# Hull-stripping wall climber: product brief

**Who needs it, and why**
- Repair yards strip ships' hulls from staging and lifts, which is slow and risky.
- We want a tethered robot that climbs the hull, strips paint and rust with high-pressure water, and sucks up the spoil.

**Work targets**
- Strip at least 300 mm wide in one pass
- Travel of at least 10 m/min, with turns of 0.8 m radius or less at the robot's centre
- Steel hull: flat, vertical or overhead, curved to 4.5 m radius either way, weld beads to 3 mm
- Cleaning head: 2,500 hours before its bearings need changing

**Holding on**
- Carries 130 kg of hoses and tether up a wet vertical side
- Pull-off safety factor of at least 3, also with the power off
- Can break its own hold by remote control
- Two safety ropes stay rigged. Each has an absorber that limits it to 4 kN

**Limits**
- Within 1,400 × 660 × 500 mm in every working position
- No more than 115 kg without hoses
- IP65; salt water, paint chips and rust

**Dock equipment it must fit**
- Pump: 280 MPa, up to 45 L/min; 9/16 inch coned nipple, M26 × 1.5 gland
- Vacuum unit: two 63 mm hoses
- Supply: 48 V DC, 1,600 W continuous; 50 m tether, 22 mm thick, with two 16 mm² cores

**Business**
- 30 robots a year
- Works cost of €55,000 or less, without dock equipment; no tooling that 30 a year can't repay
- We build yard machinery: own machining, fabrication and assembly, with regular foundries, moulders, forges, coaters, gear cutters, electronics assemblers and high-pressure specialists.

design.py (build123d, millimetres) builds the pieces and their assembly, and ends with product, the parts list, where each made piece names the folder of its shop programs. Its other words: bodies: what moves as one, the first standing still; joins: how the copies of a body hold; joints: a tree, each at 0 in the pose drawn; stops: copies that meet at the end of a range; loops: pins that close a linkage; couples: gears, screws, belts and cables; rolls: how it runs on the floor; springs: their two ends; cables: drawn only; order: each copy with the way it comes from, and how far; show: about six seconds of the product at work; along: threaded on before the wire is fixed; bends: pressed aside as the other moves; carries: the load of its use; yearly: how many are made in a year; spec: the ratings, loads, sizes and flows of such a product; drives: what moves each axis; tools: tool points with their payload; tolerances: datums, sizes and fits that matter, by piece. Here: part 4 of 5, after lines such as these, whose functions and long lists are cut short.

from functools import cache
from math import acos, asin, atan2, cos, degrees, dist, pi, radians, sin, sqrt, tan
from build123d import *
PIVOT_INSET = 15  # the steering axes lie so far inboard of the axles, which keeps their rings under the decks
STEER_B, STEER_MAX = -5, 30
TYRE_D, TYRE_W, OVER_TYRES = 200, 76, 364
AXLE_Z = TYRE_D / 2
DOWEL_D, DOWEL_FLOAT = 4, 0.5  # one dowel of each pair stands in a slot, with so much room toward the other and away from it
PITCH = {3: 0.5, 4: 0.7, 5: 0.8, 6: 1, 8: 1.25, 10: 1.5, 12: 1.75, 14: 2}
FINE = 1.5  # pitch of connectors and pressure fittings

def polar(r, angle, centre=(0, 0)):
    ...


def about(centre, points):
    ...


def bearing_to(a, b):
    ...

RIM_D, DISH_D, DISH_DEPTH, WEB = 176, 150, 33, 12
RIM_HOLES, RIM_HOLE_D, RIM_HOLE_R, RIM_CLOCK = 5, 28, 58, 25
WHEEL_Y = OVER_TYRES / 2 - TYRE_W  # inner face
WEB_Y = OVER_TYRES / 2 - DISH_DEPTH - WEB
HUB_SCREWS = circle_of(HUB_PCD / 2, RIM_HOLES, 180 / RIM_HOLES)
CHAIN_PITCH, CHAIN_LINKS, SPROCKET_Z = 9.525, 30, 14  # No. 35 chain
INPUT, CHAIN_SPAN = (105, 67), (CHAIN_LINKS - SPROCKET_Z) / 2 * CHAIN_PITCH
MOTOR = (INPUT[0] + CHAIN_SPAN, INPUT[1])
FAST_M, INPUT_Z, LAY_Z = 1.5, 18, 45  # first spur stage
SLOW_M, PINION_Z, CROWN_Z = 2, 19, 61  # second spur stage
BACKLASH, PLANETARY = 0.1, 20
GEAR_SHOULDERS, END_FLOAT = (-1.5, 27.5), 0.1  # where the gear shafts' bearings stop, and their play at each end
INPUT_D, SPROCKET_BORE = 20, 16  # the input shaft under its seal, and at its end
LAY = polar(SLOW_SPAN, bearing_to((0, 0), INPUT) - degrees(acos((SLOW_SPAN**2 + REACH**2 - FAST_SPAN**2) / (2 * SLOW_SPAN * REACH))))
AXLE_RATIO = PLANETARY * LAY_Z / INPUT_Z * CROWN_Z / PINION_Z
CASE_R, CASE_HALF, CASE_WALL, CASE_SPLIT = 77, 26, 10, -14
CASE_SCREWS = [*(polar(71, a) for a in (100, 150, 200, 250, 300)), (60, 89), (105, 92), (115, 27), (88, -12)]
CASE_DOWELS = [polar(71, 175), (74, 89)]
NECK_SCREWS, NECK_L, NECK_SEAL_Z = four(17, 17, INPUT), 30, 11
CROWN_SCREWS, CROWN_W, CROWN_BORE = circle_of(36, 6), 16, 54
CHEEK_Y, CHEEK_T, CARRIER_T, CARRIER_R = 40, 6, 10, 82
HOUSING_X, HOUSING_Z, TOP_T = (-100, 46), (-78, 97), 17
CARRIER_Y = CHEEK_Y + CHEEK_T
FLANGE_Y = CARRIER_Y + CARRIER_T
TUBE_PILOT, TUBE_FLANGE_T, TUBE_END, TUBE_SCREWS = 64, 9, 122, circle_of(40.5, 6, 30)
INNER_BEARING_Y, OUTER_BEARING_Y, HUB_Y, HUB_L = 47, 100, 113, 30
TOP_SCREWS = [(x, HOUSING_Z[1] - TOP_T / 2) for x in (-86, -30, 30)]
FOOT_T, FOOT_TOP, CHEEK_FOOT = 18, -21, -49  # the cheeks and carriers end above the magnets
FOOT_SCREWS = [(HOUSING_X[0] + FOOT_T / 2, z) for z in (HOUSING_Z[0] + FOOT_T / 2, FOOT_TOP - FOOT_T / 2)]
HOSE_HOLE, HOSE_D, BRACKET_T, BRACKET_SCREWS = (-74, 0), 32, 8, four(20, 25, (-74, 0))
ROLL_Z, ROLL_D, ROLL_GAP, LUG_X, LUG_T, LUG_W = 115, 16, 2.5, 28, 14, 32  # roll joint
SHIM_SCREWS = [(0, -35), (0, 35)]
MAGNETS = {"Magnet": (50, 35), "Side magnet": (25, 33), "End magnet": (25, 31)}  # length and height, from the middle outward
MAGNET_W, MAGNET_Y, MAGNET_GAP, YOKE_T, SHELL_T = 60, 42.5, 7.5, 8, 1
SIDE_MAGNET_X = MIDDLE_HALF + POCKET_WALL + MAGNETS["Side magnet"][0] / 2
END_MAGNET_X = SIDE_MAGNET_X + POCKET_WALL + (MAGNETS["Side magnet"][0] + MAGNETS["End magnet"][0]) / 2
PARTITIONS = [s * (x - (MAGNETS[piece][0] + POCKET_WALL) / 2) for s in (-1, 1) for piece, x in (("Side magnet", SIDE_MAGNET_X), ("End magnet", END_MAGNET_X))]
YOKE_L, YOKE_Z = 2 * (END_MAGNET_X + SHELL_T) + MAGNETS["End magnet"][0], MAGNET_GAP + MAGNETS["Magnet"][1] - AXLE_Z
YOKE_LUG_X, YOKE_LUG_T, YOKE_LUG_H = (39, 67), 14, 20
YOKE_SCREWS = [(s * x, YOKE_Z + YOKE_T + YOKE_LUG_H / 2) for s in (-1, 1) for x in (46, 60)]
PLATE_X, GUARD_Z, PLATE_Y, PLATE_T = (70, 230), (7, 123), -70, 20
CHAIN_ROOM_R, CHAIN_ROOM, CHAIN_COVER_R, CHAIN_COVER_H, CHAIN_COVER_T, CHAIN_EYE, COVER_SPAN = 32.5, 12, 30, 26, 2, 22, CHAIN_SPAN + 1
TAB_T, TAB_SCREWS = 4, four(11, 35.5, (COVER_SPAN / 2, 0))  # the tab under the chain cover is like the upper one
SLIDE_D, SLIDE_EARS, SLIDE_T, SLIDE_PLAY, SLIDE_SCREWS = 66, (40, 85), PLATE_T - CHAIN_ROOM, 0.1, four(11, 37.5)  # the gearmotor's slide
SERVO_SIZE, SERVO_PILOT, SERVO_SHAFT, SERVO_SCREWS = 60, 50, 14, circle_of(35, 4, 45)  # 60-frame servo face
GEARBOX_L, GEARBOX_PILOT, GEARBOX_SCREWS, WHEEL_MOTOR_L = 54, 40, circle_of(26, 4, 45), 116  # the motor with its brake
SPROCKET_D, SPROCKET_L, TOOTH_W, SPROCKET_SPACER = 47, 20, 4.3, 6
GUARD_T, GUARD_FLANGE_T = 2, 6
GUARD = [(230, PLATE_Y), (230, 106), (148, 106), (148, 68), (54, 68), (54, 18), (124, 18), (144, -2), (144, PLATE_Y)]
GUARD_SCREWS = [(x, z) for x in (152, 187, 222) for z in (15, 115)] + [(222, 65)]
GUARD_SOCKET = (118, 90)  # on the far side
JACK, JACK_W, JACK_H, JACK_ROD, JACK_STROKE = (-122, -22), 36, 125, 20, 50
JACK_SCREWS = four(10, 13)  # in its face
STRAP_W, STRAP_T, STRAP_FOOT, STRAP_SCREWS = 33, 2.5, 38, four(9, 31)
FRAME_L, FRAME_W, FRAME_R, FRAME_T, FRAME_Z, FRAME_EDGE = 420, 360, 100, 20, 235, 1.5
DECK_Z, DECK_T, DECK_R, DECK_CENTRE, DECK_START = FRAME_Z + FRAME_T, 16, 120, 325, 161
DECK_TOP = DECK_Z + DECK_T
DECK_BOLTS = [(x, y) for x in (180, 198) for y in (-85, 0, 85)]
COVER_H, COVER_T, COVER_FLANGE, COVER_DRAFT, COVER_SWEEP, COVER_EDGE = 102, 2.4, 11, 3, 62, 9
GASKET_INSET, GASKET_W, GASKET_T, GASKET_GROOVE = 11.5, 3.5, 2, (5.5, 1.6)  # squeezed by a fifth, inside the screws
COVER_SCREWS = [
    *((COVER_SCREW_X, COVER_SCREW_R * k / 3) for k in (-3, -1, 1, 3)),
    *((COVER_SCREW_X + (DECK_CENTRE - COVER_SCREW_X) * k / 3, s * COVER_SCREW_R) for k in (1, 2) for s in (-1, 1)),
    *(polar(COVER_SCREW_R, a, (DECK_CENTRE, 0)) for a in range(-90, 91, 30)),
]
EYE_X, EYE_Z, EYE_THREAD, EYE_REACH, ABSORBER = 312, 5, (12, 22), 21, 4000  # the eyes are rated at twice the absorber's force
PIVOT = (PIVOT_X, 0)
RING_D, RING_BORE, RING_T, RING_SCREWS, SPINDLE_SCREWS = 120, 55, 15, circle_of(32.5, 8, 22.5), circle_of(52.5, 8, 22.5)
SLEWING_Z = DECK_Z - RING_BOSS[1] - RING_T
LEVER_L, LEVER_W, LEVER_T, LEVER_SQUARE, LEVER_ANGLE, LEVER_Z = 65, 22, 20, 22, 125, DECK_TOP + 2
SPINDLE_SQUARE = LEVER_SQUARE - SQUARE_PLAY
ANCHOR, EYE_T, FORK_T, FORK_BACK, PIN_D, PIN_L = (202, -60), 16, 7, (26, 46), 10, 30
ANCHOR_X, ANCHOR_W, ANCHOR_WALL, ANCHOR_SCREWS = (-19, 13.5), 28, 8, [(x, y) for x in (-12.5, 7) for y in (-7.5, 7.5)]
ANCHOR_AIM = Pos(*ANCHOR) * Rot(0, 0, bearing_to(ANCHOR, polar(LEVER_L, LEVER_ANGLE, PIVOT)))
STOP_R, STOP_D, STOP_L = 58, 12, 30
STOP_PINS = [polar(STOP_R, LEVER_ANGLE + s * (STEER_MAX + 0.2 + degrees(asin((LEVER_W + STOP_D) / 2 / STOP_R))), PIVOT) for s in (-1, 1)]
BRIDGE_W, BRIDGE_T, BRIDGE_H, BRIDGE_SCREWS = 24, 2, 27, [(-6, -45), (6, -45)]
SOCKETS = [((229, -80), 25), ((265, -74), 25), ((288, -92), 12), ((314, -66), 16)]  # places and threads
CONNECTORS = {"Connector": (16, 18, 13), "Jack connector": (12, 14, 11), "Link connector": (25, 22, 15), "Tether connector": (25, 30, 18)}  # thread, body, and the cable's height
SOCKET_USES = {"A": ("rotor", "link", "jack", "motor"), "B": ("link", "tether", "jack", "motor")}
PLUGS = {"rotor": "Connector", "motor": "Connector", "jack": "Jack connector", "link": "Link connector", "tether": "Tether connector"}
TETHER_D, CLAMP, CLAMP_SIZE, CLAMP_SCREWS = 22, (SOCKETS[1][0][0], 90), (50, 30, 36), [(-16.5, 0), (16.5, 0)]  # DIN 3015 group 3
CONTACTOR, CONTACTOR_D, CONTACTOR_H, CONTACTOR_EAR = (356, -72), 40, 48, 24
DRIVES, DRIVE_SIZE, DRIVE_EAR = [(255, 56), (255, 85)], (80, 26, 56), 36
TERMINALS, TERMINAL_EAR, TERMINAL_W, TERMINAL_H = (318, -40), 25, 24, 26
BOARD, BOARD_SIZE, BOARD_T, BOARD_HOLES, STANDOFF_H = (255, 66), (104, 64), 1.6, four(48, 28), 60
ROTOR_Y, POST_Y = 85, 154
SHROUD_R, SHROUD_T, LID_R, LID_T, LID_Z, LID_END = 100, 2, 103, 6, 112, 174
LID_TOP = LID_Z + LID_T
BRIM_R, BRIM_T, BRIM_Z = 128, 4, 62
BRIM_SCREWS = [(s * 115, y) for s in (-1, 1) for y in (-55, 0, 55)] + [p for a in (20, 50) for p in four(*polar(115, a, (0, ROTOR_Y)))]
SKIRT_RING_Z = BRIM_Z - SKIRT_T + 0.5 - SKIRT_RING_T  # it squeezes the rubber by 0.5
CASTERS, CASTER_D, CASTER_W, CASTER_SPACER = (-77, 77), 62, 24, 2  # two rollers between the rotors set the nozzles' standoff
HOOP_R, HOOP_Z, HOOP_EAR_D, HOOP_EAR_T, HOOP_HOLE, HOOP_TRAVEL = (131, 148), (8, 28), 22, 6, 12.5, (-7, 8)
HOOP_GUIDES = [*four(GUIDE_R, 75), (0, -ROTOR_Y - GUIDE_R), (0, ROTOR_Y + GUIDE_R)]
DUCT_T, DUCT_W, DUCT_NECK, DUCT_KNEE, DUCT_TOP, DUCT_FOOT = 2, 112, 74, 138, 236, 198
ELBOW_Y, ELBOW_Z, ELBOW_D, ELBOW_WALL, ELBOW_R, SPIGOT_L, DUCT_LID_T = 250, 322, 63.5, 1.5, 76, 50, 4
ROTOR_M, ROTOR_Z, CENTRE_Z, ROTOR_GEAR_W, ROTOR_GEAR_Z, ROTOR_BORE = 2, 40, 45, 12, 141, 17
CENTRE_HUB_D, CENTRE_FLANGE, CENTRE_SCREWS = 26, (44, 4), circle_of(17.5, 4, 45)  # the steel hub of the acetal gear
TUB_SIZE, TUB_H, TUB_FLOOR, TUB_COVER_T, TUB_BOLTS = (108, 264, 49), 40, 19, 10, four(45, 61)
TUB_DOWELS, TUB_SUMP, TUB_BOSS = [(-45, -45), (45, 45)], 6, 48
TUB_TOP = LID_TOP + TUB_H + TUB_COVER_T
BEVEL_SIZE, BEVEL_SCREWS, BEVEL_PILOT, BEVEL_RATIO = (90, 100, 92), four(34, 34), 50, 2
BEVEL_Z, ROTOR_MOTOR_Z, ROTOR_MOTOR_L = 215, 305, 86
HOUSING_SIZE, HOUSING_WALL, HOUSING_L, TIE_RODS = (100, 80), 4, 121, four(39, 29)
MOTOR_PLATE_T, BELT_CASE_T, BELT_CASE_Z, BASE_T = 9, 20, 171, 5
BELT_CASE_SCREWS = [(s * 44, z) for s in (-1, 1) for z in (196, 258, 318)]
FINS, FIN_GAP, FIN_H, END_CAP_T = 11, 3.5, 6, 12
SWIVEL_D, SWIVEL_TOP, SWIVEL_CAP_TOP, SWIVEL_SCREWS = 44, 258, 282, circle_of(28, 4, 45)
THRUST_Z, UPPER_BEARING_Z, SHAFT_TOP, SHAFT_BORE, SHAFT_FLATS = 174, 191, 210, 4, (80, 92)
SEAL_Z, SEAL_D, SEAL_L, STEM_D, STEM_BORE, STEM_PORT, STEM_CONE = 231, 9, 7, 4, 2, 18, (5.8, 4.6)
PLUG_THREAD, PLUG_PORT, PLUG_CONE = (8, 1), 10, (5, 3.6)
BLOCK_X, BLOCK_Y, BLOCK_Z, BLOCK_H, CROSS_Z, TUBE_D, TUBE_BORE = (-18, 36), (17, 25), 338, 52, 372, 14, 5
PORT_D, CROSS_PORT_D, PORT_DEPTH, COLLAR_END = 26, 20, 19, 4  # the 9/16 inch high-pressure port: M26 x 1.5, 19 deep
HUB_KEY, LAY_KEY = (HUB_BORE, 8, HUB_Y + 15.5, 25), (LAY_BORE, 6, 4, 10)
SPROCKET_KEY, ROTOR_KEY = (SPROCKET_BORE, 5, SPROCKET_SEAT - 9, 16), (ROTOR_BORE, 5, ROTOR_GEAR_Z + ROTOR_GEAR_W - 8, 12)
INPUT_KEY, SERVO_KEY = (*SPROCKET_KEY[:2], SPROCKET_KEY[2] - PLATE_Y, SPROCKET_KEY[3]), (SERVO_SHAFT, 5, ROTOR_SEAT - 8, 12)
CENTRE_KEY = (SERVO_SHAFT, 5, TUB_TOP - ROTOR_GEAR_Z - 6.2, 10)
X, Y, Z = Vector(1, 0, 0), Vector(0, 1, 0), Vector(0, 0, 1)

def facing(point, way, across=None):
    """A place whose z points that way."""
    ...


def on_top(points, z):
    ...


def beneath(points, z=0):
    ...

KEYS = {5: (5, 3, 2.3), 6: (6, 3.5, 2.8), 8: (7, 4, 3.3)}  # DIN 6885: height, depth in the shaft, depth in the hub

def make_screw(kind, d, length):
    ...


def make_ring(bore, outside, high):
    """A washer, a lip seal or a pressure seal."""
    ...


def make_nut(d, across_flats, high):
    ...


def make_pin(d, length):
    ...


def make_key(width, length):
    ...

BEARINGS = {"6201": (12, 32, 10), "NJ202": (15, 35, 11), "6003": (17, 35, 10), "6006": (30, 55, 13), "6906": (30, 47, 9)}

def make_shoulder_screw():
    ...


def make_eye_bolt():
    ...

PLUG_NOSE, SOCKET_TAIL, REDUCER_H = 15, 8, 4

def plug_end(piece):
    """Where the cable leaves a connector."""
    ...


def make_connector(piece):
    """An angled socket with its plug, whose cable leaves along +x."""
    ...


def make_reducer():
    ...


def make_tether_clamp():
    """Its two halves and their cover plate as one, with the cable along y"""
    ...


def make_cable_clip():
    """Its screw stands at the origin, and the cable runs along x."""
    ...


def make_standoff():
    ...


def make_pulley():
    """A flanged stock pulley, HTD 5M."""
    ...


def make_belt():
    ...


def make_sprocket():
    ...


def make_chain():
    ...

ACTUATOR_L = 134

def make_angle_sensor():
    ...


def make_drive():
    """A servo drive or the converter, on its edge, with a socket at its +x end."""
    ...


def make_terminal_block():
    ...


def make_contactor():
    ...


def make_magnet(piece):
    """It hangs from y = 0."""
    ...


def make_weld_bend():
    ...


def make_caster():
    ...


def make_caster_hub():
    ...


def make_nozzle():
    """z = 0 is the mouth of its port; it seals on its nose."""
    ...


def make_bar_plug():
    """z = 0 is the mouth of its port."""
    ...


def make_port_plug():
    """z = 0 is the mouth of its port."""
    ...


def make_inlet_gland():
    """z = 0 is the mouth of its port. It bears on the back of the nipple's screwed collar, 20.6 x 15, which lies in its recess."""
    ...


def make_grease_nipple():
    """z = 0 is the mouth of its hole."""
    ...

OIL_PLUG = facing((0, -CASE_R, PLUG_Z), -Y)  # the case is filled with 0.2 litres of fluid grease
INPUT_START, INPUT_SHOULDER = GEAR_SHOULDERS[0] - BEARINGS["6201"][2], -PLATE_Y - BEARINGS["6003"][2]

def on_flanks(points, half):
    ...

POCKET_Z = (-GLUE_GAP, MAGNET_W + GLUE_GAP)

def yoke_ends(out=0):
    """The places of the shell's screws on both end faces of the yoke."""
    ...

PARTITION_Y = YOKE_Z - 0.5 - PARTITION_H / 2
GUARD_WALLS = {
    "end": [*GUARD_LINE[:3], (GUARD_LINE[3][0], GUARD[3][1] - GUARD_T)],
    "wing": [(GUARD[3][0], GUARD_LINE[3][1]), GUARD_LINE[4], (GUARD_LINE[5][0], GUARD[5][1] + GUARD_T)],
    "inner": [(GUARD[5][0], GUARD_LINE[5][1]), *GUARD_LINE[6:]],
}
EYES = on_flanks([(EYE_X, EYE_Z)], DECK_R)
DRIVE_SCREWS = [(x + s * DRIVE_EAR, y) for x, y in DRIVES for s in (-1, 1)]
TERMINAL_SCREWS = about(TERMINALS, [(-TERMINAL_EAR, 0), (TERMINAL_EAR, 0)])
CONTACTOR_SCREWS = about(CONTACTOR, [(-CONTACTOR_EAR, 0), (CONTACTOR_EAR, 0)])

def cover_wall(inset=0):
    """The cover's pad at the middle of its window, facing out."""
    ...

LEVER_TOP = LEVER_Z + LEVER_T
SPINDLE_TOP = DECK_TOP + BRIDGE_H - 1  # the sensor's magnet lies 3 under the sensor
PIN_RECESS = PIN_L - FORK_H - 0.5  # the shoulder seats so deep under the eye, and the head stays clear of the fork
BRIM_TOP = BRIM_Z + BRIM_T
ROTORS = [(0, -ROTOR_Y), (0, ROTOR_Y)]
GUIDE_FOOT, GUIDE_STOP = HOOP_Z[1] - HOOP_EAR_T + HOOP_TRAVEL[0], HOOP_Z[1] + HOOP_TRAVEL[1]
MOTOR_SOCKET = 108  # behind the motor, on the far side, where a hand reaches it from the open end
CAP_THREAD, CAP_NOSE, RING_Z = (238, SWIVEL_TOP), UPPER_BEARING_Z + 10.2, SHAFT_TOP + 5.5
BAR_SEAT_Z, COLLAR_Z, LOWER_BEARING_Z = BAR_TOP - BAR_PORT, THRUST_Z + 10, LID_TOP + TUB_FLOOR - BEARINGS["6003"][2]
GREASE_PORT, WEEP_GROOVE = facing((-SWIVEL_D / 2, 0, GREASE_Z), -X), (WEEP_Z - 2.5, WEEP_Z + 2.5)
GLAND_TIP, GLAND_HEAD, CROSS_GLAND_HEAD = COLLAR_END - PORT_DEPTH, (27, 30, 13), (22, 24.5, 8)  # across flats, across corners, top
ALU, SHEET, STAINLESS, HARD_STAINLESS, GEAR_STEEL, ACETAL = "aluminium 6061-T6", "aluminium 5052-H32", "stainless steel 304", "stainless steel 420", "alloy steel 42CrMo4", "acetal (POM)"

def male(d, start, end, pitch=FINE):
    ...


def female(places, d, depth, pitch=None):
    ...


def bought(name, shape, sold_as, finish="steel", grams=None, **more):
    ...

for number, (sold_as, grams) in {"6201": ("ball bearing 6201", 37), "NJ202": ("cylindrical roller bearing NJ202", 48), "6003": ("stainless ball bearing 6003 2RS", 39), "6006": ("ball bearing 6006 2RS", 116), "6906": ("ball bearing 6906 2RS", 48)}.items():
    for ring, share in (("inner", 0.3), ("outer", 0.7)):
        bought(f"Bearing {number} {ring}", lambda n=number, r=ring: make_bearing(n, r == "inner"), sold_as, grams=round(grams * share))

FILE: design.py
bought("Sprocket", make_sprocket, "sprocket 35B14, hardened teeth, bored and keyed 16, nickel-plated", "steel", 118, material="steel C45")
bought("Chain", make_chain, f"roller chain No. 35, {CHAIN_LINKS} links with connecting link, nickel-plated, breaks at 7900 N", "steel", 92, material="steel C45")
bought("Sprocket spacer", lambda: make_ring(SPROCKET_BORE + 0.1, 22, SPROCKET_SPACER), "spacer ring 16x22x6, stainless", "stainless steel", 8.4)
bought("Rotor pulley", make_pulley, "timing pulley HTD 5M, 20 teeth, for 9 mm belt", "aluminium", 25, material=ALU)
bought("Rotor belt", make_belt, "timing belt HTD 280-5M-9", "black rubber", 10, material="rubber CR")
bought("End washer M5", lambda: make_ring(5.3, 20, 1.5), "large washer 5.3x20x1.5", "stainless steel", 3.4)
bought("End washer M4", lambda: make_ring(4.3, 20, 1.2), "large washer 4.3x20x1.2", "stainless steel", 2.8)
for piece, north in (("Magnet", "toward the hull"), ("Side magnet", "toward the middle block"), ("End magnet", "toward the yoke")):  # so the row's strong side is the hull's
    long, high = MAGNETS[piece]
    bought(piece, lambda p=piece: make_magnet(p), f"neodymium block magnet N48H {MAGNET_W}x{long}x{high}, epoxy-coated, marked on its north face, which lies {north}", "black paint", round(MAGNET_W * long * high * 0.0075))
bought("Sensor magnet", lambda: make_pin(6, 3), "MAGNET 6x3")  # magnetised across its diameter
bought("Angle sensor", make_angle_sensor, "Hall angle sensor 5 V", "black plastic", 12, material="PA6", threads=female(beneath([(-8, 0), (8, 0)]), 3, 6))
bought("Servo drive", make_drive, "servo drive 48 V 10 A, 30 A peak, CAN, with enable input", "black paint", 190, material=ALU)
bought("Converter", make_drive, "DC converter 48 V to 24 V 240 W", "aluminium", 220, material=ALU)
bought("Terminal block", make_terminal_block, "terminal block 80 A for 16 mm2, with three 58 V blade fuses and eight signal poles", "grey plastic", 60, material="PA6")
bought("Contactor", make_contactor, "sealed DC contactor 48 V 100 A, 24 V coil, with auxiliary contact", "black plastic", 140, material="PA6")
bought("Standoff", make_standoff, "hexagon standoff M3x60, male and female", "brass", 11, threads=male(3, 0, -6, PITCH[3]) + female([Pos(0, 0, STANDOFF_H)], 3, 8))
for piece, pins, grams in (("Connector", "4 x 25 A and 8 signal pins", 40), ("Jack connector", "4 x 6 A", 20), ("Link connector", "2 x 50 A, 2 x 16 A and 6 signal pins", 75), ("Tether connector", "2 x 70 A and 8 signal pins", 120)):
    d = CONNECTORS[piece][0]
    bought(piece, lambda p=piece: make_connector(p), f"angled panel socket M{d}x1.5 with keyed plug and cable gland, IP67, {pins}", "black plastic", grams, material="PA6", threads=male(d, 0, -SOCKET_TAIL))
bought("Reducer", make_reducer, "thread reducer M25x1.5 to M16x1.5 with sealing ring", "black plastic", 6, material="PA6", threads=male(25, 0, -SOCKET_TAIL) + female([Pos(0, 0, REDUCER_H)], 16, REDUCER_H + SOCKET_TAIL, FINE))
bought("Tether clamp", make_tether_clamp, "cable clamp DIN 3015 for 22 mm, with cover plate", "black plastic", 55, material="PA6")
bought("Cable clip", make_cable_clip, "cable clip, P shape, for 14 mm", "black plastic", 1.5, material="PA6")
bought("Eye bolt", make_eye_bolt, "swivelling eye bolt M12, stainless, 8000 N in any direction", "chrome", 100, threads=male(EYE_THREAD[0], 0, 2 - EYE_THREAD[1], PITCH[12]))
bought("Shoulder screw", make_shoulder_screw, "shoulder screw ISO 7379 10x30 M8", grams=32, threads=male(8, 0, -13, PITCH[8]))
bought("Weld bend", make_weld_bend, "stainless weld bend 90 degrees 63.5x1.5", "stainless steel", 290, material=STAINLESS)
ROLLER = "cast nylon guide roller 62x24 on two sealed stainless ball bearings, 10 bore, 3000 N"
bought("Caster", make_caster, ROLLER, "white plastic", 100, material="PA6")
bought("Caster hub", make_caster_hub, ROLLER, "stainless steel", 30)
bought("Nozzle", make_nozzle, "sapphire nozzle 0.35 mm M6x0.75 for 300 MPa", "stainless steel", 2.5, threads=male(6, 0, -6.2, 0.75))
bought("Bar plug", make_bar_plug, "cone plug M8x1 for 300 MPa, hardened stainless", "stainless steel", 3, threads=male(PLUG_THREAD[0], 0, -6, PLUG_THREAD[1]))
bought("Port plug", make_port_plug, "cone plug M14x1.5 for 300 MPa, hardened stainless", "stainless steel", 35, threads=male(TUBE_D, 1, -14))
bought("Inlet gland", make_inlet_gland, "gland nut M26x1.5 for coned and threaded 9/16 inch tube, with collar recess, 400 MPa, stainless", "stainless steel", 68, threads=male(PORT_D, GLAND_TIP + 1, 0))
bought("Oil plug", lambda: make_screw("Set screw", 10, 8), "pipe plug DIN 906 M10x1, stainless", "stainless steel", 4, threads=male(10, 0, -8, 1))
bought("Grease nipple", make_grease_nipple, "grease nipple DIN 71412 M6x1, stainless", "stainless steel", 3, threads=male(6, 0, -4, PITCH[6]))
bought("Caster spacer", lambda: make_ring(10.5, 16, CASTER_SPACER), "spacer ring 10.5x16x2, stainless", "stainless steel", 1.8)
bought("Tie rod", lambda: make_pin(5, -140), "ROD M5x140", "stainless steel")
bought("Nut M5", lambda: make_nut(5, 8, 4.7), "ISO4032 M5", "stainless steel")
bought("Nut M10", lambda: make_nut(10, 16, 8.4), "ISO4032 M10", "stainless steel")
bought("Lock nut M14", lambda: make_nut(14, 21, 7), "ISO4035 M14x1.5", "stainless steel")
bought("Slide washer", lambda: make_ring(5.3, 9, 1), "small washer 5.3x9x1", "stainless steel", 0.3)
bought("Yoke washer", lambda: make_ring(6.4, 12, 1.6), "ISO7089 M6", "stainless steel")
bought("Post washer", lambda: make_ring(10.5, 20, 2), "ISO7089 M10", "stainless steel")
bought("Case dowel", lambda: make_pin(DOWEL_D, 16), "ISO2338 4x16")
bought("Stop pin", lambda: make_pin(STOP_D, STOP_L), "ISO2338 12x30")


def screw(d, length, kind="Screw"):
    """All screws are A4-80, and are set in threadlocker."""
    name, standard = f"{kind} M{d}x{length}", {"Screw": "ISO4762", "Button screw": "ISO7380", "Flat screw": "ISO10642", "Set screw": "ISO4026"}[kind]
    bought(name, lambda: make_screw(kind, d, length), f"{standard} M{d}x{length}", "stainless steel")
    return name


def key(width, length):
    name = f"Key {width}x{length}"
    bought(name, lambda: make_key(width, length), f"parallel key DIN 6885 A {width}x{KEYS[width][0]}x{length}", material="steel C45")
    return name


# ---------------------------------------------------------------- where each copy lies, and the order of assembly
PLACES, BODIES, JOINS, ORDER, PLUG_ENDS = {}, {"frame": []}, [], [], {}


def xyz(vector):
    return [round(v, 4) for v in vector]


def key_place(shaft, d, width, z):
    return shaft * facing((d / 2 - KEYS[width][1], 0, z), X, Z)


class Bench:
    """A sub-assembly: its own frame, the body that it belongs to, and its steps."""

    def __init__(self, frame, body, steps, name=None):
        self.frame, self.body, self.steps, self.name = frame, body, steps, name

    def point(self, *p):
        return xyz((self.frame * Pos(*p)).position)

    def way(self, vector):
        return xyz((self.frame * Pos(vector)).position - self.frame.position)

    def lay(self, piece, place, body=None):
        PLACES.setdefault(piece, []).append(self.frame * place)
        name = f"{piece}-{len(PLACES[piece])}"
        BODIES.setdefault(body or self.body, []).append(name)
        return name

    def step(self, names, way=None, travel=60, **more):
        self.steps.append({"put": names, **({"from": self.way(way), "travel": travel} if way is not None else {}), **more})

    def put(self, piece, place=Pos(), way=None, travel=60, body=None, **more):
        name = self.lay(piece, place, body)
        self.step([name], way, travel, **more)
        return name

    def several(self, piece, places, travel=60, body=None):
        """Screws and the like, each along its own z."""
        ways = {}
        for place in places:
            ways.setdefault(tuple(xyz(Plane(place).z_dir)), []).append(self.lay(piece, place, body))
        for way, names in ways.items():
            self.step(names, Vector(way), travel)
        return [name for names in ways.values() for name in names]

    def unit(self, parts, way=None, travel=60):
        names = [self.lay(*part) for part in parts]
        self.step(names, way, travel)
        return names

    def bearing(self, number, place, way, turning, travel=60):
        return self.unit([(f"Bearing {number} outer", place), (f"Bearing {number} inner", place, turning)], way, travel)

    def press_on(self, shaft, number, place, way, still, travel=30):
        """A bearing that is pressed onto its shaft by its inner ring; its outer ring later slides into the body that stands still."""
        join("press", shaft, self.unit([(f"Bearing {number} outer", place, still), (f"Bearing {number} inner", place)], way, travel)[1])

    def key(self, shaft, d, width, z, length, body=None):
        return self.several(key(width, length), [key_place(shaft, d, width, z)], 12, body)[0]

    def aside(self, name, frame=Pos(), body=None):
        return Bench(self.frame * frame, body or self.body, [], name)

    def fit(self, group, way=None, travel=100, **more):
        self.steps.append({"group": group.name, "steps": group.steps})
        self.step(["@" + group.name], way, travel, **more)


def join(how, first, *others):
    JOINS.extend([first, other, how] for other in others)


def upright(y, at=(0, 0), spin=0):
    """For pieces whose z is the module's -y."""
    return Pos(at[0], y, at[1]) * Rot(90, 0, 0) * Rot(0, 0, spin)


def outboard(side, y, spin=0):
    """On the axle, y from the middle, with z toward that side's wheel."""
    return Rot(0, 0, 180 * (side > 0)) * upright(-y, spin=spin)


def meshing(spin, teeth, toward, other_teeth):
    """The spin of a gear that meshes with this one in that direction."""
    return toward + 180 - (0.5 - (toward - spin) * teeth / 360) % 1 * 360 / other_teeth


SIDES = {-1: "near", 1: "far"}
JOINTS, COUPLES, LOOPS, STOPS, DRIVES_LIST, SPRINGS, WHEELS, BENDS = [], [], [], [], [], [], [], []


def joint(bench, name, kind, on, moves, at, axis, **more):
    JOINTS.append({"name": name, "type": kind, "on": on, "moves": moves, "at": bench.point(*at), "axis": bench.way(axis), **more})


def shaft_joint(bench, name, on, at, axis, drive, ratio, between, **more):
    joint(bench, name, "hinge", on, name, at, axis)
    COUPLES.append({"follows": name, "drive": drive, "between": between, **({"ratio": ratio} if ratio else {}), **more})


def gear_case(m, tag):
    axle, lay, shaft = f"axle {tag}", f"layshaft {tag}", f"input shaft {tag}"
    lay_spin = meshing(0, CROWN_Z, bearing_to((0, 0), LAY), PINION_Z)
    input_spin = meshing(lay_spin, LAY_Z, bearing_to(LAY, INPUT), INPUT_Z)
    m.put("Near case", upright(CASE_SPLIT))
    g = m.aside(f"differential {tag}", body=axle)
    differential, *side_gears = g.unit([("Differential", upright(0)), *((f"{SIDES[s].title()} side gear", outboard(s, 0, RIM_CLOCK), f"{SIDES[s]} wheel {tag}") for s in SIDES)])
    crown = g.put("Crown gear", upright(-11), -Y, 40)
    g.several(screw(6, 20), [upright(-21, p) for p in CROWN_SCREWS])
    for side in SIDES:
        g.press_on(differential, "6906", outboard(side, 29), Y * side, m.body)
    s = g.aside(f"{lay} with gear", body=lay)
    pinion = s.put("Layshaft", upright(0, LAY, lay_spin))
    s.key(upright(0, LAY, lay_spin), *LAY_KEY)
    wheel = s.put("Lay gear", upright(1, LAY, lay_spin), Y, 30)
    join("press", pinion, wheel)
    s.press_on(pinion, "NJ202", upright(BEARINGS["NJ202"][2] - GEAR_SHOULDERS[0], LAY), Y, m.body)
    s.press_on(pinion, "NJ202", upright(-GEAR_SHOULDERS[1], LAY), -Y, m.body)
    g.fit(s, Vector(LAY[0], 0, LAY[1]).normalized(), 40)
    m.fit(g, Y, 100)  # differential and layshaft go in together, in mesh

    g = m.aside(f"{shaft} with bearing", body=shaft)
    driver = g.put("Input shaft", upright(0, INPUT, input_spin))
    g.press_on(driver, "6201", upright(-INPUT_START, INPUT), Y, m.body)
    apart = Vector(INPUT[0] - LAY[0], 0, INPUT[1] - LAY[1]).normalized()
    m.fit(g, path=[m.way(apart * 2.5), m.way(Y * 120)])  # the pinion goes into mesh from the side, and the neck then centres its shaft
    g = m.aside(f"input neck {tag}", upright(-CHEEK_Y))
    join("press", g.put("Input neck"), g.put("Input seal", Pos(*INPUT, NECK_SEAL_Z), Z, 30))
    m.fit(g, -Y, 80)
    join("press", driver, m.bearing("6003", upright(-INPUT_SHOULDER, INPUT), -Y, shaft)[1])  # the anvil bears on the shaft's far end, while the case is open

    g = m.aside(f"far case {tag} with dowels")
    far = g.put("Far case", upright(CASE_SPLIT))
    join("press", far, *g.several("Case dowel", [upright(CASE_SPLIT + 10, p) for p in CASE_DOWELS]))
    m.fit(g, Y, 120)
    m.several(screw(5, 30), [facing((x, CASE_SPLIT + CASE_HALF - 6, z), Y) for x, z in CASE_SCREWS])
    m.several("Oil plug", [upright(CASE_SPLIT) * OIL_PLUG * Pos(0, 0, -0.5)], 20)

    joint(m, axle, "hinge", m.body, axle, (0, 0, 0), Y)
    joint(m, f"near wheel {tag}", "hinge", axle, f"near wheel {tag}", (0, 0, 0), Y)  # the differential: what one wheel gains, the other loses
    shaft_joint(m, f"far wheel {tag}", axle, (0, 0, 0), Y, f"near wheel {tag}", -1, side_gears[::-1], unit=True)
    shaft_joint(m, lay, m.body, (LAY[0], 0, LAY[1]), Y, axle, -CROWN_Z / PINION_Z, [pinion, crown])
    shaft_joint(m, shaft, m.body, (INPUT[0], 0, INPUT[1]), Y, lay, -LAY_Z / INPUT_Z, [driver, wheel])
    return input_spin


def axle_end(m, tag, side):
    wheel, out, turning = f"{SIDES[side]} wheel {tag}", Y * side, outboard(side, 0, RIM_CLOCK)
    m.put("Cheek", upright(CARRIER_Y if side > 0 else -CHEEK_Y), out, 80)
    m.put("Magnet carrier", upright(FLANGE_Y if side > 0 else -CARRIER_Y), out, 80)
    g = m.aside(f"{SIDES[side]} axle tube {tag}")
    tube = g.put("Axle tube", outboard(side, 0))
    inner = g.bearing("6006", outboard(side, INNER_BEARING_Y), -out, wheel, 30)
    shaft = g.put("Half shaft", turning, -out, 120, wheel)
    outer = g.bearing("6006", outboard(side, OUTER_BEARING_Y), out, wheel)
    for seat in (turning, turning * Rot(0, 0, 180)):
        g.put(key(HUB_KEY[1], HUB_KEY[3]), key_place(seat, *HUB_KEY[:3]), body=wheel, path=[g.way(Plane(seat).x_dir * 5), g.way(out * 40)])
    seal = g.put("Wheel seal", outboard(side, TUBE_END - 7), out, 40)
    m.fit(g, out, 110)
    m.several(screw(6, 35), [outboard(side, FLANGE_Y + TUBE_FLANGE_T) * p for p in on_top(TUBE_SCREWS, 0)], 120)
    m.put("Hub", outboard(side, HUB_Y, RIM_CLOCK), out, 50, wheel)
    m.put("Hub cap", outboard(side, HUB_Y + HUB_L), out, 20, wheel)
    m.several(screw(6, 20, "Flat screw"), [outboard(side, HUB_Y + HUB_L + 6)], 30, wheel)
    join("press", tube, inner[0], outer[0], seal)
    join("press", shaft, inner[1], outer[1])

def housing_and_jack(m, tag):
    top = HOUSING_Z[1]
    g = m.aside(f"housing top {tag}")
    bar = g.put("Housing top")
    join("press", bar, *(g.put("Roll bush", facing((s * LUG_X, 0, ROLL_Z), X * s), X * -s, 20) for s in SIDES))
    g.put("Hose bracket", Pos(0, 0, top), Z, 40)
    g.several(screw(4, 14, "Flat screw"), on_top(BRACKET_SCREWS, top + BRACKET_T))
    if tag == "A":
        g.put("Roll shim", Pos(0, 0, top), Z, 40)
        g.several(screw(4, 10, "Button screw"), on_top(SHIM_SCREWS, top + ROLL_GAP))
    m.fit(g, Z, 60)
    m.several(screw(6, 16), on_flanks(TOP_SCREWS, CARRIER_Y), 30)

    g, stand = m.aside(f"jack {tag} on its foot"), Pos(*JACK, HOUSING_Z[0] + FOOT_T)
    g.put("Jack foot")
    jack = g.unit([("Jack", stand), ("Jack rod", stand, f"jack {tag}")], Z, 40)
    g.several(screw(5, 20), beneath(about(JACK, JACK_SCREWS), HOUSING_Z[0] + 5.5), 40)
    strap = g.aside(f"strap {tag}", stand)
    plate = strap.put("Strap top", Pos(0, 0, JACK_H))
    join("weld", plate, *(strap.put("Strap leg", Rot(0, 0, a), -Z, 20) for a in (0, 180)))  # TIG
    g.fit(strap, Z, 140)
    g.several(screw(5, 12), [stand * p for p in on_top(STRAP_SCREWS, STRAP_T)], 140)
    m.fit(g, -X, 60)
    m.several(screw(8, 20), on_flanks(FOOT_SCREWS, CARRIER_Y), 30)
    joint(m, f"jack {tag}", "slide", m.body, f"jack {tag}", (*JACK, HOUSING_Z[0] + FOOT_T), -Z, range=[0, JACK_STROKE])
    DRIVES_LIST.append({"joint": f"jack {tag}", "by": jack, "rated": 5000, "peak": 5500, "speed": 3, "brake": True})  # its screw locks itself


def chain_stage(m, tag, input_spin):
    shaft, output, rotor = f"input shaft {tag}", f"gearbox output {tag}", f"motor {tag}"
    floor, face, back = PLATE_Y - PLATE_T + CHAIN_ROOM, upright(PLATE_Y, MOTOR), upright(PLATE_Y + GEARBOX_L, MOTOR)
    m.put("Drive plate", upright(PLATE_Y), -Y, 50)
    m.several(screw(5, 45, "Flat screw"), [upright(floor, p) for p in NECK_SCREWS], 70)
    g = m.aside(f"gearmotor {tag}")
    gearbox = g.unit([("Planetary", face), ("Planetary output", face, output), ("Planetary input", face, rotor)])
    keyed = g.aside(f"{rotor} with key")
    motor = keyed.unit([("Wheel motor", back), ("Wheel motor shaft", back, rotor)])
    keyed.key(back, *SERVO_KEY, rotor)
    g.fit(keyed, Y, 40)
    g.several(screw(5, 16), [back * p for p in on_top(SERVO_SCREWS, 8)], 70)
    g.put("Motor slide", face, -Y, 40)  # on liquid gasket, as is the guard's flange on the drive plate
    g.several(screw(5, 16, "Flat screw"), [face * p for p in on_top(GEARBOX_SCREWS, SLIDE_T)], 40)
    m.fit(g, Y, 60)
    for piece, lift in (("Slide washer", 0), (screw(5, 16), -1)):  # tightened once the chain is on and set; the gap round the slide is then filled with sealant
        m.several(piece, [face * p for p in beneath(SLIDE_SCREWS, lift)], 25)
    sprockets, end = [], SPROCKET_SPACER + SPROCKET_L
    for seat, body in ((upright(PLATE_Y, INPUT, input_spin), shaft), (face, output)):
        m.put("Sprocket spacer", seat, -Y, 40, body)
        m.key(seat, *SPROCKET_KEY, body)
        sprockets += [m.put("Sprocket", seat * Pos(0, 0, SPROCKET_SPACER), -Y, 40, body)]
        m.put("End washer M5", seat * Pos(0, 0, end), -Y, 10, body)
        m.several(screw(5, 10, "Button screw"), [seat * Pos(0, 0, end + 1.5)], 20, body)
    chain = m.put("Chain", upright(PLATE_Y - end + TOOTH_W / 2, INPUT), in_place="threaded")
    m.put("Chain cover", upright(floor, INPUT), -Y, 40)
    m.several(screw(3, 10, "Button screw"), [upright(floor - TAB_T, p) for p in about(INPUT, TAB_SCREWS)], 40)

    g = m.aside(f"guard {tag}")
    low = g.put("Guard plate", Pos(0, 0, GUARD_Z[0]))
    walls = [g.put(f"Guard {which} wall", Pos(), Z, 130) for which in GUARD_WALLS]
    flange = g.put("Guard flange", upright(PLATE_Y + GUARD_FLANGE_T), -Y, 20)
    high = g.put("Guard plate", Pos(0, 0, GUARD_Z[1] - GUARD_T), Z, 20)
    boss = facing((GUARD_SOCKET[0], GUARD[3][1], GUARD_SOCKET[1]), Y, -X)
    for plate in (low, high):  # TIG, all round
        join("weld", plate, *walls, flange)
    join("weld", walls[1], walls[0], walls[2], g.put("Socket boss", boss, Y, 40))
    g.several("Connector", [boss * Pos(0, 0, 8)], 30)
    m.fit(g, Y, 190)  # the lead, which lies in a loop of 300, is plugged into the motor before the guard slides on
    m.several(screw(4, 22), [upright(PLATE_Y - PLATE_T + 4, p) for p in GUARD_SCREWS], 30)

    shaft_joint(m, output, m.body, (MOTOR[0], PLATE_Y, MOTOR[1]), Y, shaft, None, sprockets[::-1], belt=chain)
    shaft_joint(m, rotor, m.body, (MOTOR[0], 0, MOTOR[1]), Y, output, PLANETARY, gearbox[:0:-1], unit=True)
    DRIVES_LIST.append({"joint": f"axle {tag}", "by": motor, "rated": 160, "peak": 280, "speed": round(3000 * 6 / AXLE_RATIO), "brake": True})  # the peak is the drive's current limit, where dry tyres slip


def module(robot, tag, frame):
    m = robot.aside(f"module {tag}", frame, f"module {tag}")
    input_spin = gear_case(m, tag)
    for side in SIDES:
        axle_end(m, tag, side)
    housing_and_jack(m, tag)
    chain_stage(m, tag, input_spin)
    return m


def magnets_and_wheels(robot, tag, frame):
    m = Bench(frame, f"module {tag}", robot.steps)
    for side in SIDES:
        g = m.aside(f"{SIDES[side]} magnet {tag}", outboard(side, MAGNET_Y))
        inner = g.put("Shell side", Pos(0, 0, POCKET_Z[0] - SHELL_T))
        partitions = [g.put("Magnet partition", facing((x - SHELL_T / 2, PARTITION_Y, MAGNET_W / 2), X, -Z), Z, 20) for x in PARTITIONS]
        outer, shell = g.put("Shell side", Pos(0, 0, POCKET_Z[1]), Z, 20), g.put("Magnet shell", Pos(), -Y, 60)
        for plate in (inner, outer):  # TIG, watertight, with a copper block 0.6 over its magnet's size in each pocket
            join("weld", plate, shell, *partitions)
        row = [("Magnet", 0), *((piece, s * x) for piece, x in (("Side magnet", SIDE_MAGNET_X), ("End magnet", END_MAGNET_X)) for s in (-1, 1))]
        blocks = [g.put(piece, Pos(x, YOKE_Z), Y, 50) for piece, x in row]  # each fits only its own pocket, and is pushed into epoxy through a guide
        join("glue", g.put("Yoke", Pos(), Y, 30), *blocks)
        g.several(screw(4, 8, "Button screw"), yoke_ends(SHELL_T), 20)
        m.fit(g, Y * side, 110)
        for piece, lift in (("Yoke washer", 0), (screw(6, 25), 1.6)):
            m.several(piece, [outboard(side, FLANGE_Y + YOKE_LUG_T) * p for p in on_top(YOKE_SCREWS, lift)], 110)

        g = m.aside(f"{SIDES[side]} wheel {tag} with tyre", body=f"{SIDES[side]} wheel {tag}")
        rim = g.put("Rim", outboard(side, WHEEL_Y, RIM_CLOCK))
        tyre = g.put("Tyre", upright(side * (WHEEL_Y + TYRE_W / 2)), Y * side, 90)
        join("overmould", tyre, rim)
        m.fit(g, Y * side, 70)
        m.several(screw(6, 18), [outboard(side, WEB_Y + WEB - 3, RIM_CLOCK) * p for p in on_top(HUB_SCREWS, 0)], 60, g.body)
        WHEELS.append([f"axle {tag}", tyre])


def deck(robot, tag, frame, steer, spindle_body):
    d, turn = robot.aside(f"deck {tag}", frame), Pos(*PIVOT) * Rot(0, 0, steer)
    plate = d.put("Deck", Pos(0, 0, DECK_Z))
    seal, pins = d.put("Spindle seal", Pos(*PIVOT, DECK_TOP - 7), Z, 20), d.several("Stop pin", on_top(STOP_PINS, DECK_Z), 30)
    join("press", plate, seal, *pins)
    g, ring = d.aside(f"spindle {tag} with ring", body=spindle_body), Pos(0, 0, SLEWING_Z)
    spindle = g.put("Spindle", turn)
    g.unit([("Slewing outer ring", turn * ring), ("Slewing inner ring", Pos(*PIVOT) * ring, "frame")], Z, 70)
    g.several(screw(5, 16), [turn * p for p in on_top(SPINDLE_SCREWS, SLEWING_Z + RING_T - 5.5)], 60)
    d.fit(g, -Z, 60)
    d.several(screw(5, 25), on_top(about(PIVOT, RING_SCREWS), DECK_TOP - 5.5), 70)
    lever = d.put("Lever", turn * Pos(0, 0, LEVER_Z) * Rot(0, 0, LEVER_ANGLE), Z, 40, spindle_body)
    d.several(screw(6, 10, "Set screw"), [turn * facing((SPINDLE_SQUARE / 2 + 10, 0, LEVER_Z + LEVER_T / 2), X)], 40, spindle_body)
    join("glue", spindle, d.put("Sensor magnet", Pos(*PIVOT, SPINDLE_TOP - 3), Z, 10, spindle_body))

    tip = polar(LEVER_L, LEVER_ANGLE + steer, PIVOT)
    aim, eye_z = Rot(0, 0, bearing_to(ANCHOR, tip)), LEVER_TOP + EYE_T / 2
    along, g = Vector(*polar(1, bearing_to(ANCHOR, tip))), d.aside(f"actuator {tag} with anchor")
    g.put("Anchor", Pos(0, 0, DECK_TOP) * ANCHOR_AIM)
    actuator = g.unit([("Actuator", Pos(*ANCHOR, eye_z) * aim, f"actuator {tag}"), ("Actuator rod", Pos(*tip, eye_z) * aim, f"actuator rod {tag}")], along, 30)
    g.several("Shoulder screw", [Pos(*ANCHOR, LEVER_TOP - PIN_RECESS)], 50)
    d.fit(g, -along, 30)
    d.several(screw(6, 20), [Pos(0, 0, DECK_Z) * ANCHOR_AIM * p for p in beneath(ANCHOR_SCREWS, 6.5)], 30)  # the anchor is set in liquid gasket
    d.several("Shoulder screw", [Pos(*tip, LEVER_TOP - PIN_RECESS)], 50, spindle_body)
    g = d.aside(f"angle sensor {tag}", Pos(*PIVOT, DECK_TOP))
    g.put("Sensor bridge")
    g.put("Angle sensor", Pos(0, 0, BRIDGE_H + BRIDGE_T), Z, 20)
    g.several(screw(3, 6, "Button screw"), beneath([(-8, 0), (8, 0)], BRIDGE_H), 35)
    d.fit(g, Z, 50)
    d.several(screw(4, 8), on_top(about(PIVOT, BRIDGE_SCREWS), DECK_TOP + BRIDGE_T))

    for piece, at in (("Servo drive", DRIVES[0]), ("Servo drive" if tag == "A" else "Converter", DRIVES[1]), ("Terminal block", TERMINALS)):
        d.put(piece, Pos(*at, DECK_TOP), Z, 90)
    d.several(screw(3, 8), on_top(DRIVE_SCREWS + TERMINAL_SCREWS, DECK_TOP + 3), 90)
    d.several("Standoff", on_top(about(BOARD, BOARD_HOLES), DECK_TOP), 90)
    d.put("Axis board", Pos(*BOARD, DECK_TOP + STANDOFF_H), Z, 40)
    d.several(screw(3, 6, "Button screw"), on_top(about(BOARD, BOARD_HOLES), DECK_TOP + STANDOFF_H + BOARD_T), 30)
    if tag == "B":
        d.put("Contactor", Pos(*CONTACTOR, DECK_TOP), Z, 90)
        d.several(screw(3, 8), on_top(CONTACTOR_SCREWS, DECK_TOP + 3), 90)
        d.several("Tether clamp", beneath([CLAMP], DECK_Z))
        d.several(screw(6, 45), beneath(about(CLAMP, CLAMP_SCREWS), DECK_Z - CLAMP_SIZE[2]))
    for use, (at, size) in zip(SOCKET_USES[tag], SOCKETS):
        piece, seat = PLUGS[use], facing((*at, DECK_Z), -Z, Y if tag == "B" else -Y)
        if CONNECTORS[piece][0] < size:
            d.several("Reducer", [seat])
            seat *= Pos(0, 0, REDUCER_H)
        d.several(piece, [seat])
        PLUG_ENDS[tag, use] = d.point(*(seat * Pos(*plug_end(piece))).position)
    d.several("Eye bolt", [Pos(0, 0, DECK_Z) * eye for eye in EYES], 30)
    robot.fit(d, Z, 80)
    Bench(frame, "frame", robot.steps).several(screw(8, 20), beneath(DECK_BOLTS, FRAME_Z + 10))

    name, swing, stroke = f"steering {tag}", f"actuator {tag}", f"actuator rod {tag}"
    joint(d, name, "hinge", "frame", spindle_body, (*PIVOT, SLEWING_Z + RING_T / 2), Z, range=[-STEER_MAX - steer, STEER_MAX - steer])
    ends = [polar(LEVER_L, LEVER_ANGLE + s * STEER_MAX, PIVOT) for s in (1, -1)]
    joint(d, swing, "hinge", "frame", swing, (*ANCHOR, eye_z), Z)
    joint(d, stroke, "slide", swing, stroke, (*polar(ACTUATOR_L - 20, bearing_to(ANCHOR, tip), ANCHOR), eye_z), along, range=[round(dist(ANCHOR, end) - dist(ANCHOR, tip), 2) for end in ends])
    LOOPS.append({"between": [stroke, spindle_body], "at": d.point(*tip, eye_z), "axis": [0, 0, 1]})
    STOPS.extend({"joint": name, "at": s * STEER_MAX - steer, "between": [lever, pin]} for s, pin in zip((-1, 1), pins))
    DRIVES_LIST.append({"joint": name, "by": actuator, "rated": 130, "peak": 160, "speed": 7, "brake": True})  # at the lever's worst angle; the screw locks itself


def hang_module(robot, m, spindle_frame, spindle_body):
    robot.fit(m, -Z, 60)
    s, z = Bench(spindle_frame, spindle_body, robot.steps), AXLE_Z + ROLL_Z
    s.put("Roll pin", facing((PIVOT_INSET, 0, z), X), X, 90)
    s.several(screw(8, 20, "Set screw"), [facing((PIVOT_INSET, ROLL_D / 2 - 1 + 20, z), Y)], 40)


def close_cover(robot, tag, frame):
    d, seat = Bench(frame, "frame", robot.steps), Pos(0, 0, DECK_TOP)
    d.put("Gasket", Pos(0, 0, DECK_TOP - GASKET_GROOVE[1]), Z, 100)
    g = d.aside(f"cover {tag}", seat)
    join("glue", g.put("Cover"), g.put("Pane", cover_wall(COVER_T + 0.05) * Pos(0, 0, -2), Y, 20))
    d.fit(g, Z, 110)
    d.several(screw(4, 8, "Button screw"), [seat * p for p in on_top(COVER_SCREWS, COVER_T)], 110)


def shroud(h):
    g = h.aside("shroud")
    brim = g.put("Brim", Pos(0, 0, BRIM_Z))
    walls = [g.put("Shroud wall", Rot(0, 0, a) * Pos(0, 0, BRIM_TOP), Z, 60) for a in (0, 180)]
    lid = g.put("Shroud lid", Pos(0, 0, LID_Z), Z, 20)
    join("weld", brim, *walls)  # TIG, as all seams of the shroud
    join("weld", lid, *walls)
    for side, angle in ((1, 0), (-1, 180)):
        turn, out = Rot(0, 0, angle), Y * side
        right, left = g.put("Right duct side", turn, out, 60), g.put("Left duct side", turn, out, 60)
        back, front = g.put("Duct back", turn, -out, 30), g.put("Duct front", turn, out, 100)
        top = g.put("Duct top", Pos(0, side * ELBOW_Y, DUCT_TOP), Z, 20)
        bend = g.put("Weld bend", Pos(0, side * ELBOW_Y, DUCT_TOP + DUCT_LID_T), Z, 20)
        for plate, wall in zip((right, left), walls[::side]):
            join("weld", plate, brim, wall, front, back)
        join("weld", top, front, back, bend)
        join("weld", lid, back)
        join("weld", brim, front)
        join("weld", bend, g.put("Hose spigot", facing((ELBOW_R, side * ELBOW_Y, ELBOW_Z), X), X, 20))
    h.fit(g)


ROTOR_SPINS = {side: Pos(0, side * ROTOR_Y) * Rot(0, 0, meshing(0, CENTRE_Z, 90 * side, ROTOR_Z) + (90 if side < 0 else 0)) for side in SIDES}
MOTOR_FACE = BEVEL_SIZE[0] / 2
ROTOR_SOCKET = facing((MOTOR_FACE - MOTOR_SOCKET, HOUSING_SIZE[0] / 2, ROTOR_MOTOR_Z), Y, -Z)


def swivel(g, side):
    rotor, axis, spin = f"{SIDES[side]} rotor", Pos(0, side * ROTOR_Y), ROTOR_SPINS[side]
    s = g.aside(f"{SIDES[side]} swivel body", axis)
    s.put("Swivel body")
    s.several("Grease nipple", [GREASE_PORT], 20)
    g.fit(s, Z, 30)
    g.several(screw(5, 16), [axis * p for p in on_top(SWIVEL_SCREWS, TUB_TOP + 8)], 100)
    thrust = g.unit([("Thrust bearing seat", axis * Pos(0, 0, THRUST_Z)), ("Thrust bearing washer", axis * Pos(0, 0, COLLAR_Z - 2.75), rotor)], Z, 100)
    s = g.aside(f"{rotor} shaft", spin, rotor)
    shaft = s.put("Rotor shaft")
    s.press_on(shaft, "6003", Pos(0, 0, UPPER_BEARING_Z), Z, g.body)
    s.put("Seal stem", Pos(), Z, 30)
    g.fit(s, Z, 230)
    g.key(spin, *ROTOR_KEY, rotor)
    wheel = g.put("Rotor gear", spin * Pos(0, 0, ROTOR_GEAR_Z), -Z, 120, rotor)  # the press bears on the shaft's top, before the cap is on
    join("press", shaft, thrust[1], wheel, g.bearing("6003", axis * Pos(0, 0, LOWER_BEARING_Z), -Z, rotor, 100)[1])
    s = g.aside(f"{SIDES[side]} swivel cap", axis)
    cap = s.put("Swivel cap")
    join("press", cap, s.put("Pressure seal", Pos(0, 0, SEAL_Z), -Z, 40))
    s.put("Backup ring", Pos(), -Z, 35)
    join("press", cap, s.put("Swivel seal", Pos(0, 0, CAP_NOSE), -Z, 20))
    g.fit(s, Z, 70)
    return wheel


def rotor_drive(h):
    g = h.aside("rotor case")
    case = g.put("Rotor case", Pos(0, 0, LID_TOP))
    join("press", case, *(g.put("Rotor seal", Pos(*at, LID_TOP), -Z, 20) for at in ROTORS), *g.several("Case dowel", on_top(TUB_DOWELS, LID_TOP + TUB_H - 10), 20))
    h.fit(g, Z, 260)  # all joint faces of the gear cases and the motor housing get liquid gasket

    g, face = h.aside("rotor drive"), MOTOR_FACE
    output, lower_face, upper_face = facing((0, 0, TUB_TOP), -Z), facing((face, 0, BEVEL_Z), X), facing((face, 0, ROTOR_MOTOR_Z), X)
    g.put("Rotor case cover", Pos(0, 0, LID_TOP + TUB_H))
    gearbox = g.unit([("Bevel gearbox", Pos(0, 0, TUB_TOP)), ("Bevel output", output, "centre gear"), ("Bevel input", lower_face, "bevel input")], Z, 40)
    g.several(screw(6, 10), beneath(BEVEL_SCREWS, LID_TOP + TUB_H + 6.5), 40)
    g.key(output, *CENTRE_KEY, "centre gear")
    s = g.aside("centre gear on its hub", Pos(0, 0, ROTOR_GEAR_Z), "centre gear")
    centre = s.put("Centre gear")
    s.put("Centre hub", Pos(), Z, 20)
    s.several(screw(4, 12, "Button screw"), beneath(CENTRE_SCREWS), 20)
    g.fit(s, -Z, 30)
    g.put("End washer M4", Pos(0, 0, ROTOR_GEAR_Z - 1.2), -Z, 10, "centre gear")
    g.several(screw(4, 10, "Button screw"), beneath([(0, 0)], ROTOR_GEAR_Z - 1.2), 20, "centre gear")
    g.put("Motor base", Pos(0, 0, TUB_TOP + BEVEL_SIZE[2]), Z, 20)
    g.several(screw(5, 10, "Flat screw"), on_top(BEVEL_SCREWS, TUB_TOP + BEVEL_SIZE[2] + BASE_T), 20)

    m, plate = g.aside("rotor motor on its plate"), facing((face, 0, 0), X)
    m.put("Motor plate", plate)
    motor = m.unit([("Rotor motor", upper_face), ("Rotor motor shaft", upper_face, "rotor motor")], -X, 40)
    m.several(screw(5, 16), [upper_face * p for p in on_top(SERVO_SCREWS, MOTOR_PLATE_T)], 30)
    m.several("Tie rod", [facing((face - HOUSING_L - END_CAP_T + 1, y, ROTOR_MOTOR_Z + z), -X) for y, z in TIE_RODS], 20)
    m.put("Motor housing", upper_face, -X, 150)
    m.several("Connector", [ROTOR_SOCKET], 20)  # its lead is then plugged into the motor's back, through the open end
    end = facing((face - HOUSING_L, 0, ROTOR_MOTOR_Z), -X)
    m.put("Finned cap", end, -X, 20)
    m.several("Nut M5", [end * p for p in on_top(TIE_RODS, 3)], 20)
    g.fit(m, X, 150)
    g.several(screw(6, 10), [lower_face * p for p in on_top(BEVEL_SCREWS, MOTOR_PLATE_T - 6)], 30)
    pulleys = []
    for seat, body in ((lower_face, "bevel input"), (upper_face, "rotor motor")):
        g.key(seat, *SERVO_KEY, body)
        pulleys += [g.put("Rotor pulley", seat * Pos(0, 0, 4), X, 30, body)]
        g.put("End washer M4", seat * Pos(0, 0, 22), X, 10, body)
        g.several(screw(4, 10, "Button screw"), [seat * Pos(0, 0, 23.2)], 20, body)
    belt = g.put("Rotor belt", facing((face + 11.5, 0, BEVEL_Z), X, Z), in_place="threaded")  # it slides on together with both pulleys
    g.put("Belt case", plate * Pos(0, 0, MOTOR_PLATE_T), X, 30)
    g.several(screw(4, 20), [plate * p for p in on_top(BELT_CASE_SCREWS, MOTOR_PLATE_T + BELT_CASE_T - 6)], 30)
    gears = {side: swivel(g, side) for side in SIDES}
    h.fit(g, Z, 320)  # the lower bearings slide into their seats, and two dowels centre the cover; its slot is filled with liquid gasket
    h.several(screw(6, 55), on_top(TUB_BOLTS, TUB_TOP - 1), 200)

    joint(h, "near rotor", "hinge", "head", "near rotor", (0, -ROTOR_Y, THRUST_Z), Z)
    shaft_joint(h, "centre gear", "head", (0, 0, TUB_TOP), Z, "near rotor", -ROTOR_Z / CENTRE_Z, [centre, gears[-1]])
    shaft_joint(h, "far rotor", "head", (0, ROTOR_Y, THRUST_Z), Z, "centre gear", -CENTRE_Z / ROTOR_Z, [gears[1], centre])
    shaft_joint(h, "bevel input", "head", (face, 0, BEVEL_Z), X, "centre gear", BEVEL_RATIO, gearbox[:0:-1], unit=True)
    shaft_joint(h, "rotor motor", "head", (face, 0, ROTOR_MOTOR_Z), X, "bevel input", None, pulleys[::-1], belt=belt)
    DRIVES_LIST.append({"joint": "near rotor", "by": motor, "rated": 2, "peak": 4, "speed": round(3000 * 6 / BEVEL_RATIO * CENTRE_Z / ROTOR_Z), "brake": False})


def skirt(h):
    g = h.aside("skirt with hoop")
    ring = g.put("Skirt ring", Pos(0, 0, SKIRT_RING_Z))
    guides = [g.put("Hoop guide", Pos(*at), -Z, 20) for at in HOOP_GUIDES]
    for at in HOOP_GUIDES:
        spring = g.put("Hoop spring", Pos(*at, HOOP_Z[1]), -Z, 45)
        SPRINGS.append({"copy": spring, "from": ["hoop", [*at, HOOP_Z[1]]], "to": ["head", [*at, SKIRT_RING_Z]]})
    hoop = g.put("Skirt hoop", Pos(), -Z, 30, "hoop")
    washers = g.several("End washer M5", beneath(HOOP_GUIDES, GUIDE_FOOT), 20)
    g.several(screw(5, 45), beneath(HOOP_GUIDES, GUIDE_FOOT - 1.5), 55)
    rubber = g.put("Skirt", Pos(), Z, 70)  # its neck is stretched by a twentieth over the hoop
    h.fit(g, -Z, 70)
    h.several(screw(4, 14, "Flat screw"), on_top(BRIM_SCREWS, BRIM_TOP), 60)
    joint(h, "skirt hoop", "slide", "head", "hoop", (*HOOP_GUIDES[0], HOOP_Z[1]), Z, range=list(HOOP_TRAVEL), holds_by="load")
    STOPS.extend({"joint": "skirt hoop", "at": at, "between": [hoop, stop]} for at, stop in zip(HOOP_TRAVEL, (washers[0], guides[0])))
    BENDS.append([rubber, hoop])
